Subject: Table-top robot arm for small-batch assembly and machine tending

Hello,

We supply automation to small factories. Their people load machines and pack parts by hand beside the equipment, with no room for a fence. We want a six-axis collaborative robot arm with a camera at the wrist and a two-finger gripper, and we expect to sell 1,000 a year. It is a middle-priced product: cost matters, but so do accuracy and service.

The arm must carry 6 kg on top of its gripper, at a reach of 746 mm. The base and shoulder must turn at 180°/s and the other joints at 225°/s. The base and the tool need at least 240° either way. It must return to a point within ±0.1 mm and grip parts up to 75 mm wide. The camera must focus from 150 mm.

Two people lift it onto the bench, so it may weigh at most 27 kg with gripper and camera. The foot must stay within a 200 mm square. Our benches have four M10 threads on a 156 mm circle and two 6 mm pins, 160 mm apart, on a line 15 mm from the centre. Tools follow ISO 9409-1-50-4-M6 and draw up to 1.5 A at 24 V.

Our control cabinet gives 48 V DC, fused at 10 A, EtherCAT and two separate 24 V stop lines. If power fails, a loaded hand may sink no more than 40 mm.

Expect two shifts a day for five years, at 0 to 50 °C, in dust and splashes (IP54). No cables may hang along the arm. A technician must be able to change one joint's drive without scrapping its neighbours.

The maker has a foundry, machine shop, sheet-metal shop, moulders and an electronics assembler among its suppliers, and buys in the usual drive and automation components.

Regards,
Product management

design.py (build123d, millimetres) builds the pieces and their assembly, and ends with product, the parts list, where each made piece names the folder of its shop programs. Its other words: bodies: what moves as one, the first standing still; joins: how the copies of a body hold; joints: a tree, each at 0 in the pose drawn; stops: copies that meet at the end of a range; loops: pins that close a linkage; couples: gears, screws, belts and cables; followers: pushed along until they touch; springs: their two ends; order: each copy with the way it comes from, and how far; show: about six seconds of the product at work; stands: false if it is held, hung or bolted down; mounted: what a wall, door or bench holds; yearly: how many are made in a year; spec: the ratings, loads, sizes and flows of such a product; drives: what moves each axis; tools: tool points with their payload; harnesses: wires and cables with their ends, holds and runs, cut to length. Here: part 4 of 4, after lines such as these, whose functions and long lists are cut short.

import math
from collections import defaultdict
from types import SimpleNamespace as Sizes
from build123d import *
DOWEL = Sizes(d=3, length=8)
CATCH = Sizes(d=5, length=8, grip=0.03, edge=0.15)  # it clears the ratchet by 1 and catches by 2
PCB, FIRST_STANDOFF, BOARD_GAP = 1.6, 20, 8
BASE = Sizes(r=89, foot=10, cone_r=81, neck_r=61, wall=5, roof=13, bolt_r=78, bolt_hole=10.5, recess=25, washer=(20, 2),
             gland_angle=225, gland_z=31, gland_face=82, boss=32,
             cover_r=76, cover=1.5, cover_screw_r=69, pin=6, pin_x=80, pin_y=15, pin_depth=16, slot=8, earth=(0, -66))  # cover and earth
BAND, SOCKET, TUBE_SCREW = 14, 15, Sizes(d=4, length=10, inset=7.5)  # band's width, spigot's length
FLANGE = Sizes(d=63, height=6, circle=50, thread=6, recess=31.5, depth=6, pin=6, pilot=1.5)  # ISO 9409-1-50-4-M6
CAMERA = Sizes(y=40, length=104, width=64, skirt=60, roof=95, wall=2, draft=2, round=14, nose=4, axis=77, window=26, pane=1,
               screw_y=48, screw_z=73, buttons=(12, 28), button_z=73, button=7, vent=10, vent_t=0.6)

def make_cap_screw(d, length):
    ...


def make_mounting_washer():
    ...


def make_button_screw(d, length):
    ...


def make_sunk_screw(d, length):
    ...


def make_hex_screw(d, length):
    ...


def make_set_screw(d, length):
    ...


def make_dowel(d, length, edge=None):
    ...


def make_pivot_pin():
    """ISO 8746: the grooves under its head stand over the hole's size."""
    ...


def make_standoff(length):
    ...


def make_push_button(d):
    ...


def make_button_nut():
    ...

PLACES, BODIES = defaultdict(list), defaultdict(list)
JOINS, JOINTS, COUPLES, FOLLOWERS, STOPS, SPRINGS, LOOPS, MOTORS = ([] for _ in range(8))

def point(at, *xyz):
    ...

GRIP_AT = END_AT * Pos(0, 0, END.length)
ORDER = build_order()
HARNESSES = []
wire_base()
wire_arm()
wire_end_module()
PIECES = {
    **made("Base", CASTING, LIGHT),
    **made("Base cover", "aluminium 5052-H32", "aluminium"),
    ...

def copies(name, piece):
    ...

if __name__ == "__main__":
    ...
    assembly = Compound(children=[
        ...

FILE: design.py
        *copies("Free button", make_push_button(10)),  # Free button
        *copies("Camera button", make_push_button(CAMERA.button)),  # Camera button
        *copies("Camera button nut", make_button_nut()),  # Camera button nut
        *copies("Lever pivot pin", make_pivot_pin()),  # Lever pivot pin
        *copies("Catch pin", make_dowel(CATCH.d, CATCH.length, CATCH.edge)),  # Catch pin
        *copies("Port dowel", make_dowel(DOWEL.d, DOWEL.length)),  # Port dowel
        *copies("Camera dowel", make_dowel(DOWEL.d, DOWEL.length)),  # Camera dowel
        *copies("Tool dowel", make_dowel(FLANGE.pin, 10)),  # Tool dowel
        *copies("Standoff M3x8", make_standoff(BOARD_GAP)),  # Standoff M3x8
        *copies("Standoff M3x20", make_standoff(FIRST_STANDOFF)),  # Standoff M3x20
        *copies("Screw M3x6, thread lock", make_cap_screw(3, 6)),  # Screw M3x6, thread lock
        *copies("Screw M2x4, thread lock", make_cap_screw(2, 4)),  # Screw M2x4, thread lock
        *copies("Screw M2x5, thread lock", make_cap_screw(2, 5)),  # Screw M2x5, thread lock
        *copies("Set screw M2x3, thread lock", make_set_screw(2, 3)),  # Set screw M2x3, thread lock
        *copies("Set screw M2x4, thread lock", make_set_screw(2, 4)),  # Set screw M2x4, thread lock
        *copies("Hexagon screw M3x10, thread lock", make_hex_screw(3, 10)),  # Hexagon screw M3x10, thread lock
        *copies("Screw M3x12, thread lock", make_cap_screw(3, 12)),  # Screw M3x12, thread lock
        *copies("Screw M3x25, thread lock", make_cap_screw(3, 25)),  # Screw M3x25, thread lock
        *copies("Screw M3x35, thread lock", make_cap_screw(3, 35)),  # Screw M3x35, thread lock
        *copies("Hexagon screw M4x12, thread lock", make_hex_screw(4, 12)),  # Hexagon screw M4x12, thread lock
        *copies("Mounting screw M10x25", make_cap_screw(10, BASE.foot + BASE.washer[1])),  # Mounting screw M10x25
        *copies("Mounting washer", make_mounting_washer()),  # Mounting washer
        *copies("Screw M4x12, thread lock", make_cap_screw(4, 12)),  # Screw M4x12, thread lock
        *copies("Screw M4x35, thread lock", make_cap_screw(4, 35)),  # Screw M4x35, thread lock
        *copies("Screw M4x45, thread lock", make_cap_screw(4, 45)),  # Screw M4x45, thread lock
        *copies("Screw M6x12, thread lock", make_cap_screw(6, 12)),  # Screw M6x12, thread lock
        *copies("Button screw M3x8, thread lock", make_button_screw(3, 8)),  # Button screw M3x8, thread lock
        *copies("Cap screw M3x6, nylon patch", make_cap_screw(3, 6)),  # Cap screw M3x6, nylon patch
        *copies("Earth screw M4x6", make_cap_screw(4, 6)),  # Earth screw M4x6
        *copies("Button screw M3x6, thread lock", make_button_screw(3, 6)),  # Button screw M3x6, thread lock
        *copies("Camera cover screw M3x5, nylon patch", make_button_screw(3, 5)),  # Camera cover screw M3x5, nylon patch
        *copies("Sunk screw M4x10, thread lock", make_sunk_screw(TUBE_SCREW.d, TUBE_SCREW.length)),  # Sunk screw M4x10, thread lock
    ])

product = {
    "name": "Six-axis collaborative robot arm with wrist camera and gripper",
    "yearly": 1000,
    "pieces": PIECES,
    "bodies": dict(BODIES),
    "joins": JOINS,
    "joints": JOINTS,
    "stops": STOPS,
    "loops": LOOPS,
    "couples": COUPLES,
    "followers": FOLLOWERS,
    "springs": SPRINGS,
    "drives": MOTORS,
    "tools": [{"on": "Tool flange-1", "at": point(GRIP_AT), "payload_kg": 6}],
    "harnesses": HARNESSES,
    "order": ORDER,
    "show": [{"move": {"J1": -30, "J2": -63, "J3": 30, "J4": -37, "J5": 4, "J6": 30}, "seconds": 1.4},
             {"move": {"J2": -78, "J3": 15, "J4": -67}, "seconds": 0.7},
             {"move": {"knuckle A": 30}, "seconds": 0.5},
             {"move": {"J1": 70, "J2": -58, "J3": 35, "J4": -27, "J5": 40, "J6": -150}, "seconds": 1.5},
             {"move": {"J2": -78, "J3": 15, "J4": -67, "J5": 4}, "seconds": 0.7},
             {"move": {"knuckle A": 0}, "seconds": 0.5},
             {"move": {"J1": 0, "J2": 0, "J3": 0, "J4": 0, "J5": 0, "J6": 0}, "seconds": 1.4}],
    "stands": False,
    "mounted": ["Base-1"],  # the bench, with its threads and two pins, is the user's
    "spec": {"grams": 22100 + 1000, "volts": 48, "watts": 220, "ip": 54, "celsius": [0, 50],
             "mates": [["Tool flange-1", "PCD 50"], ["Base-1", "PCD 156"]]},
}
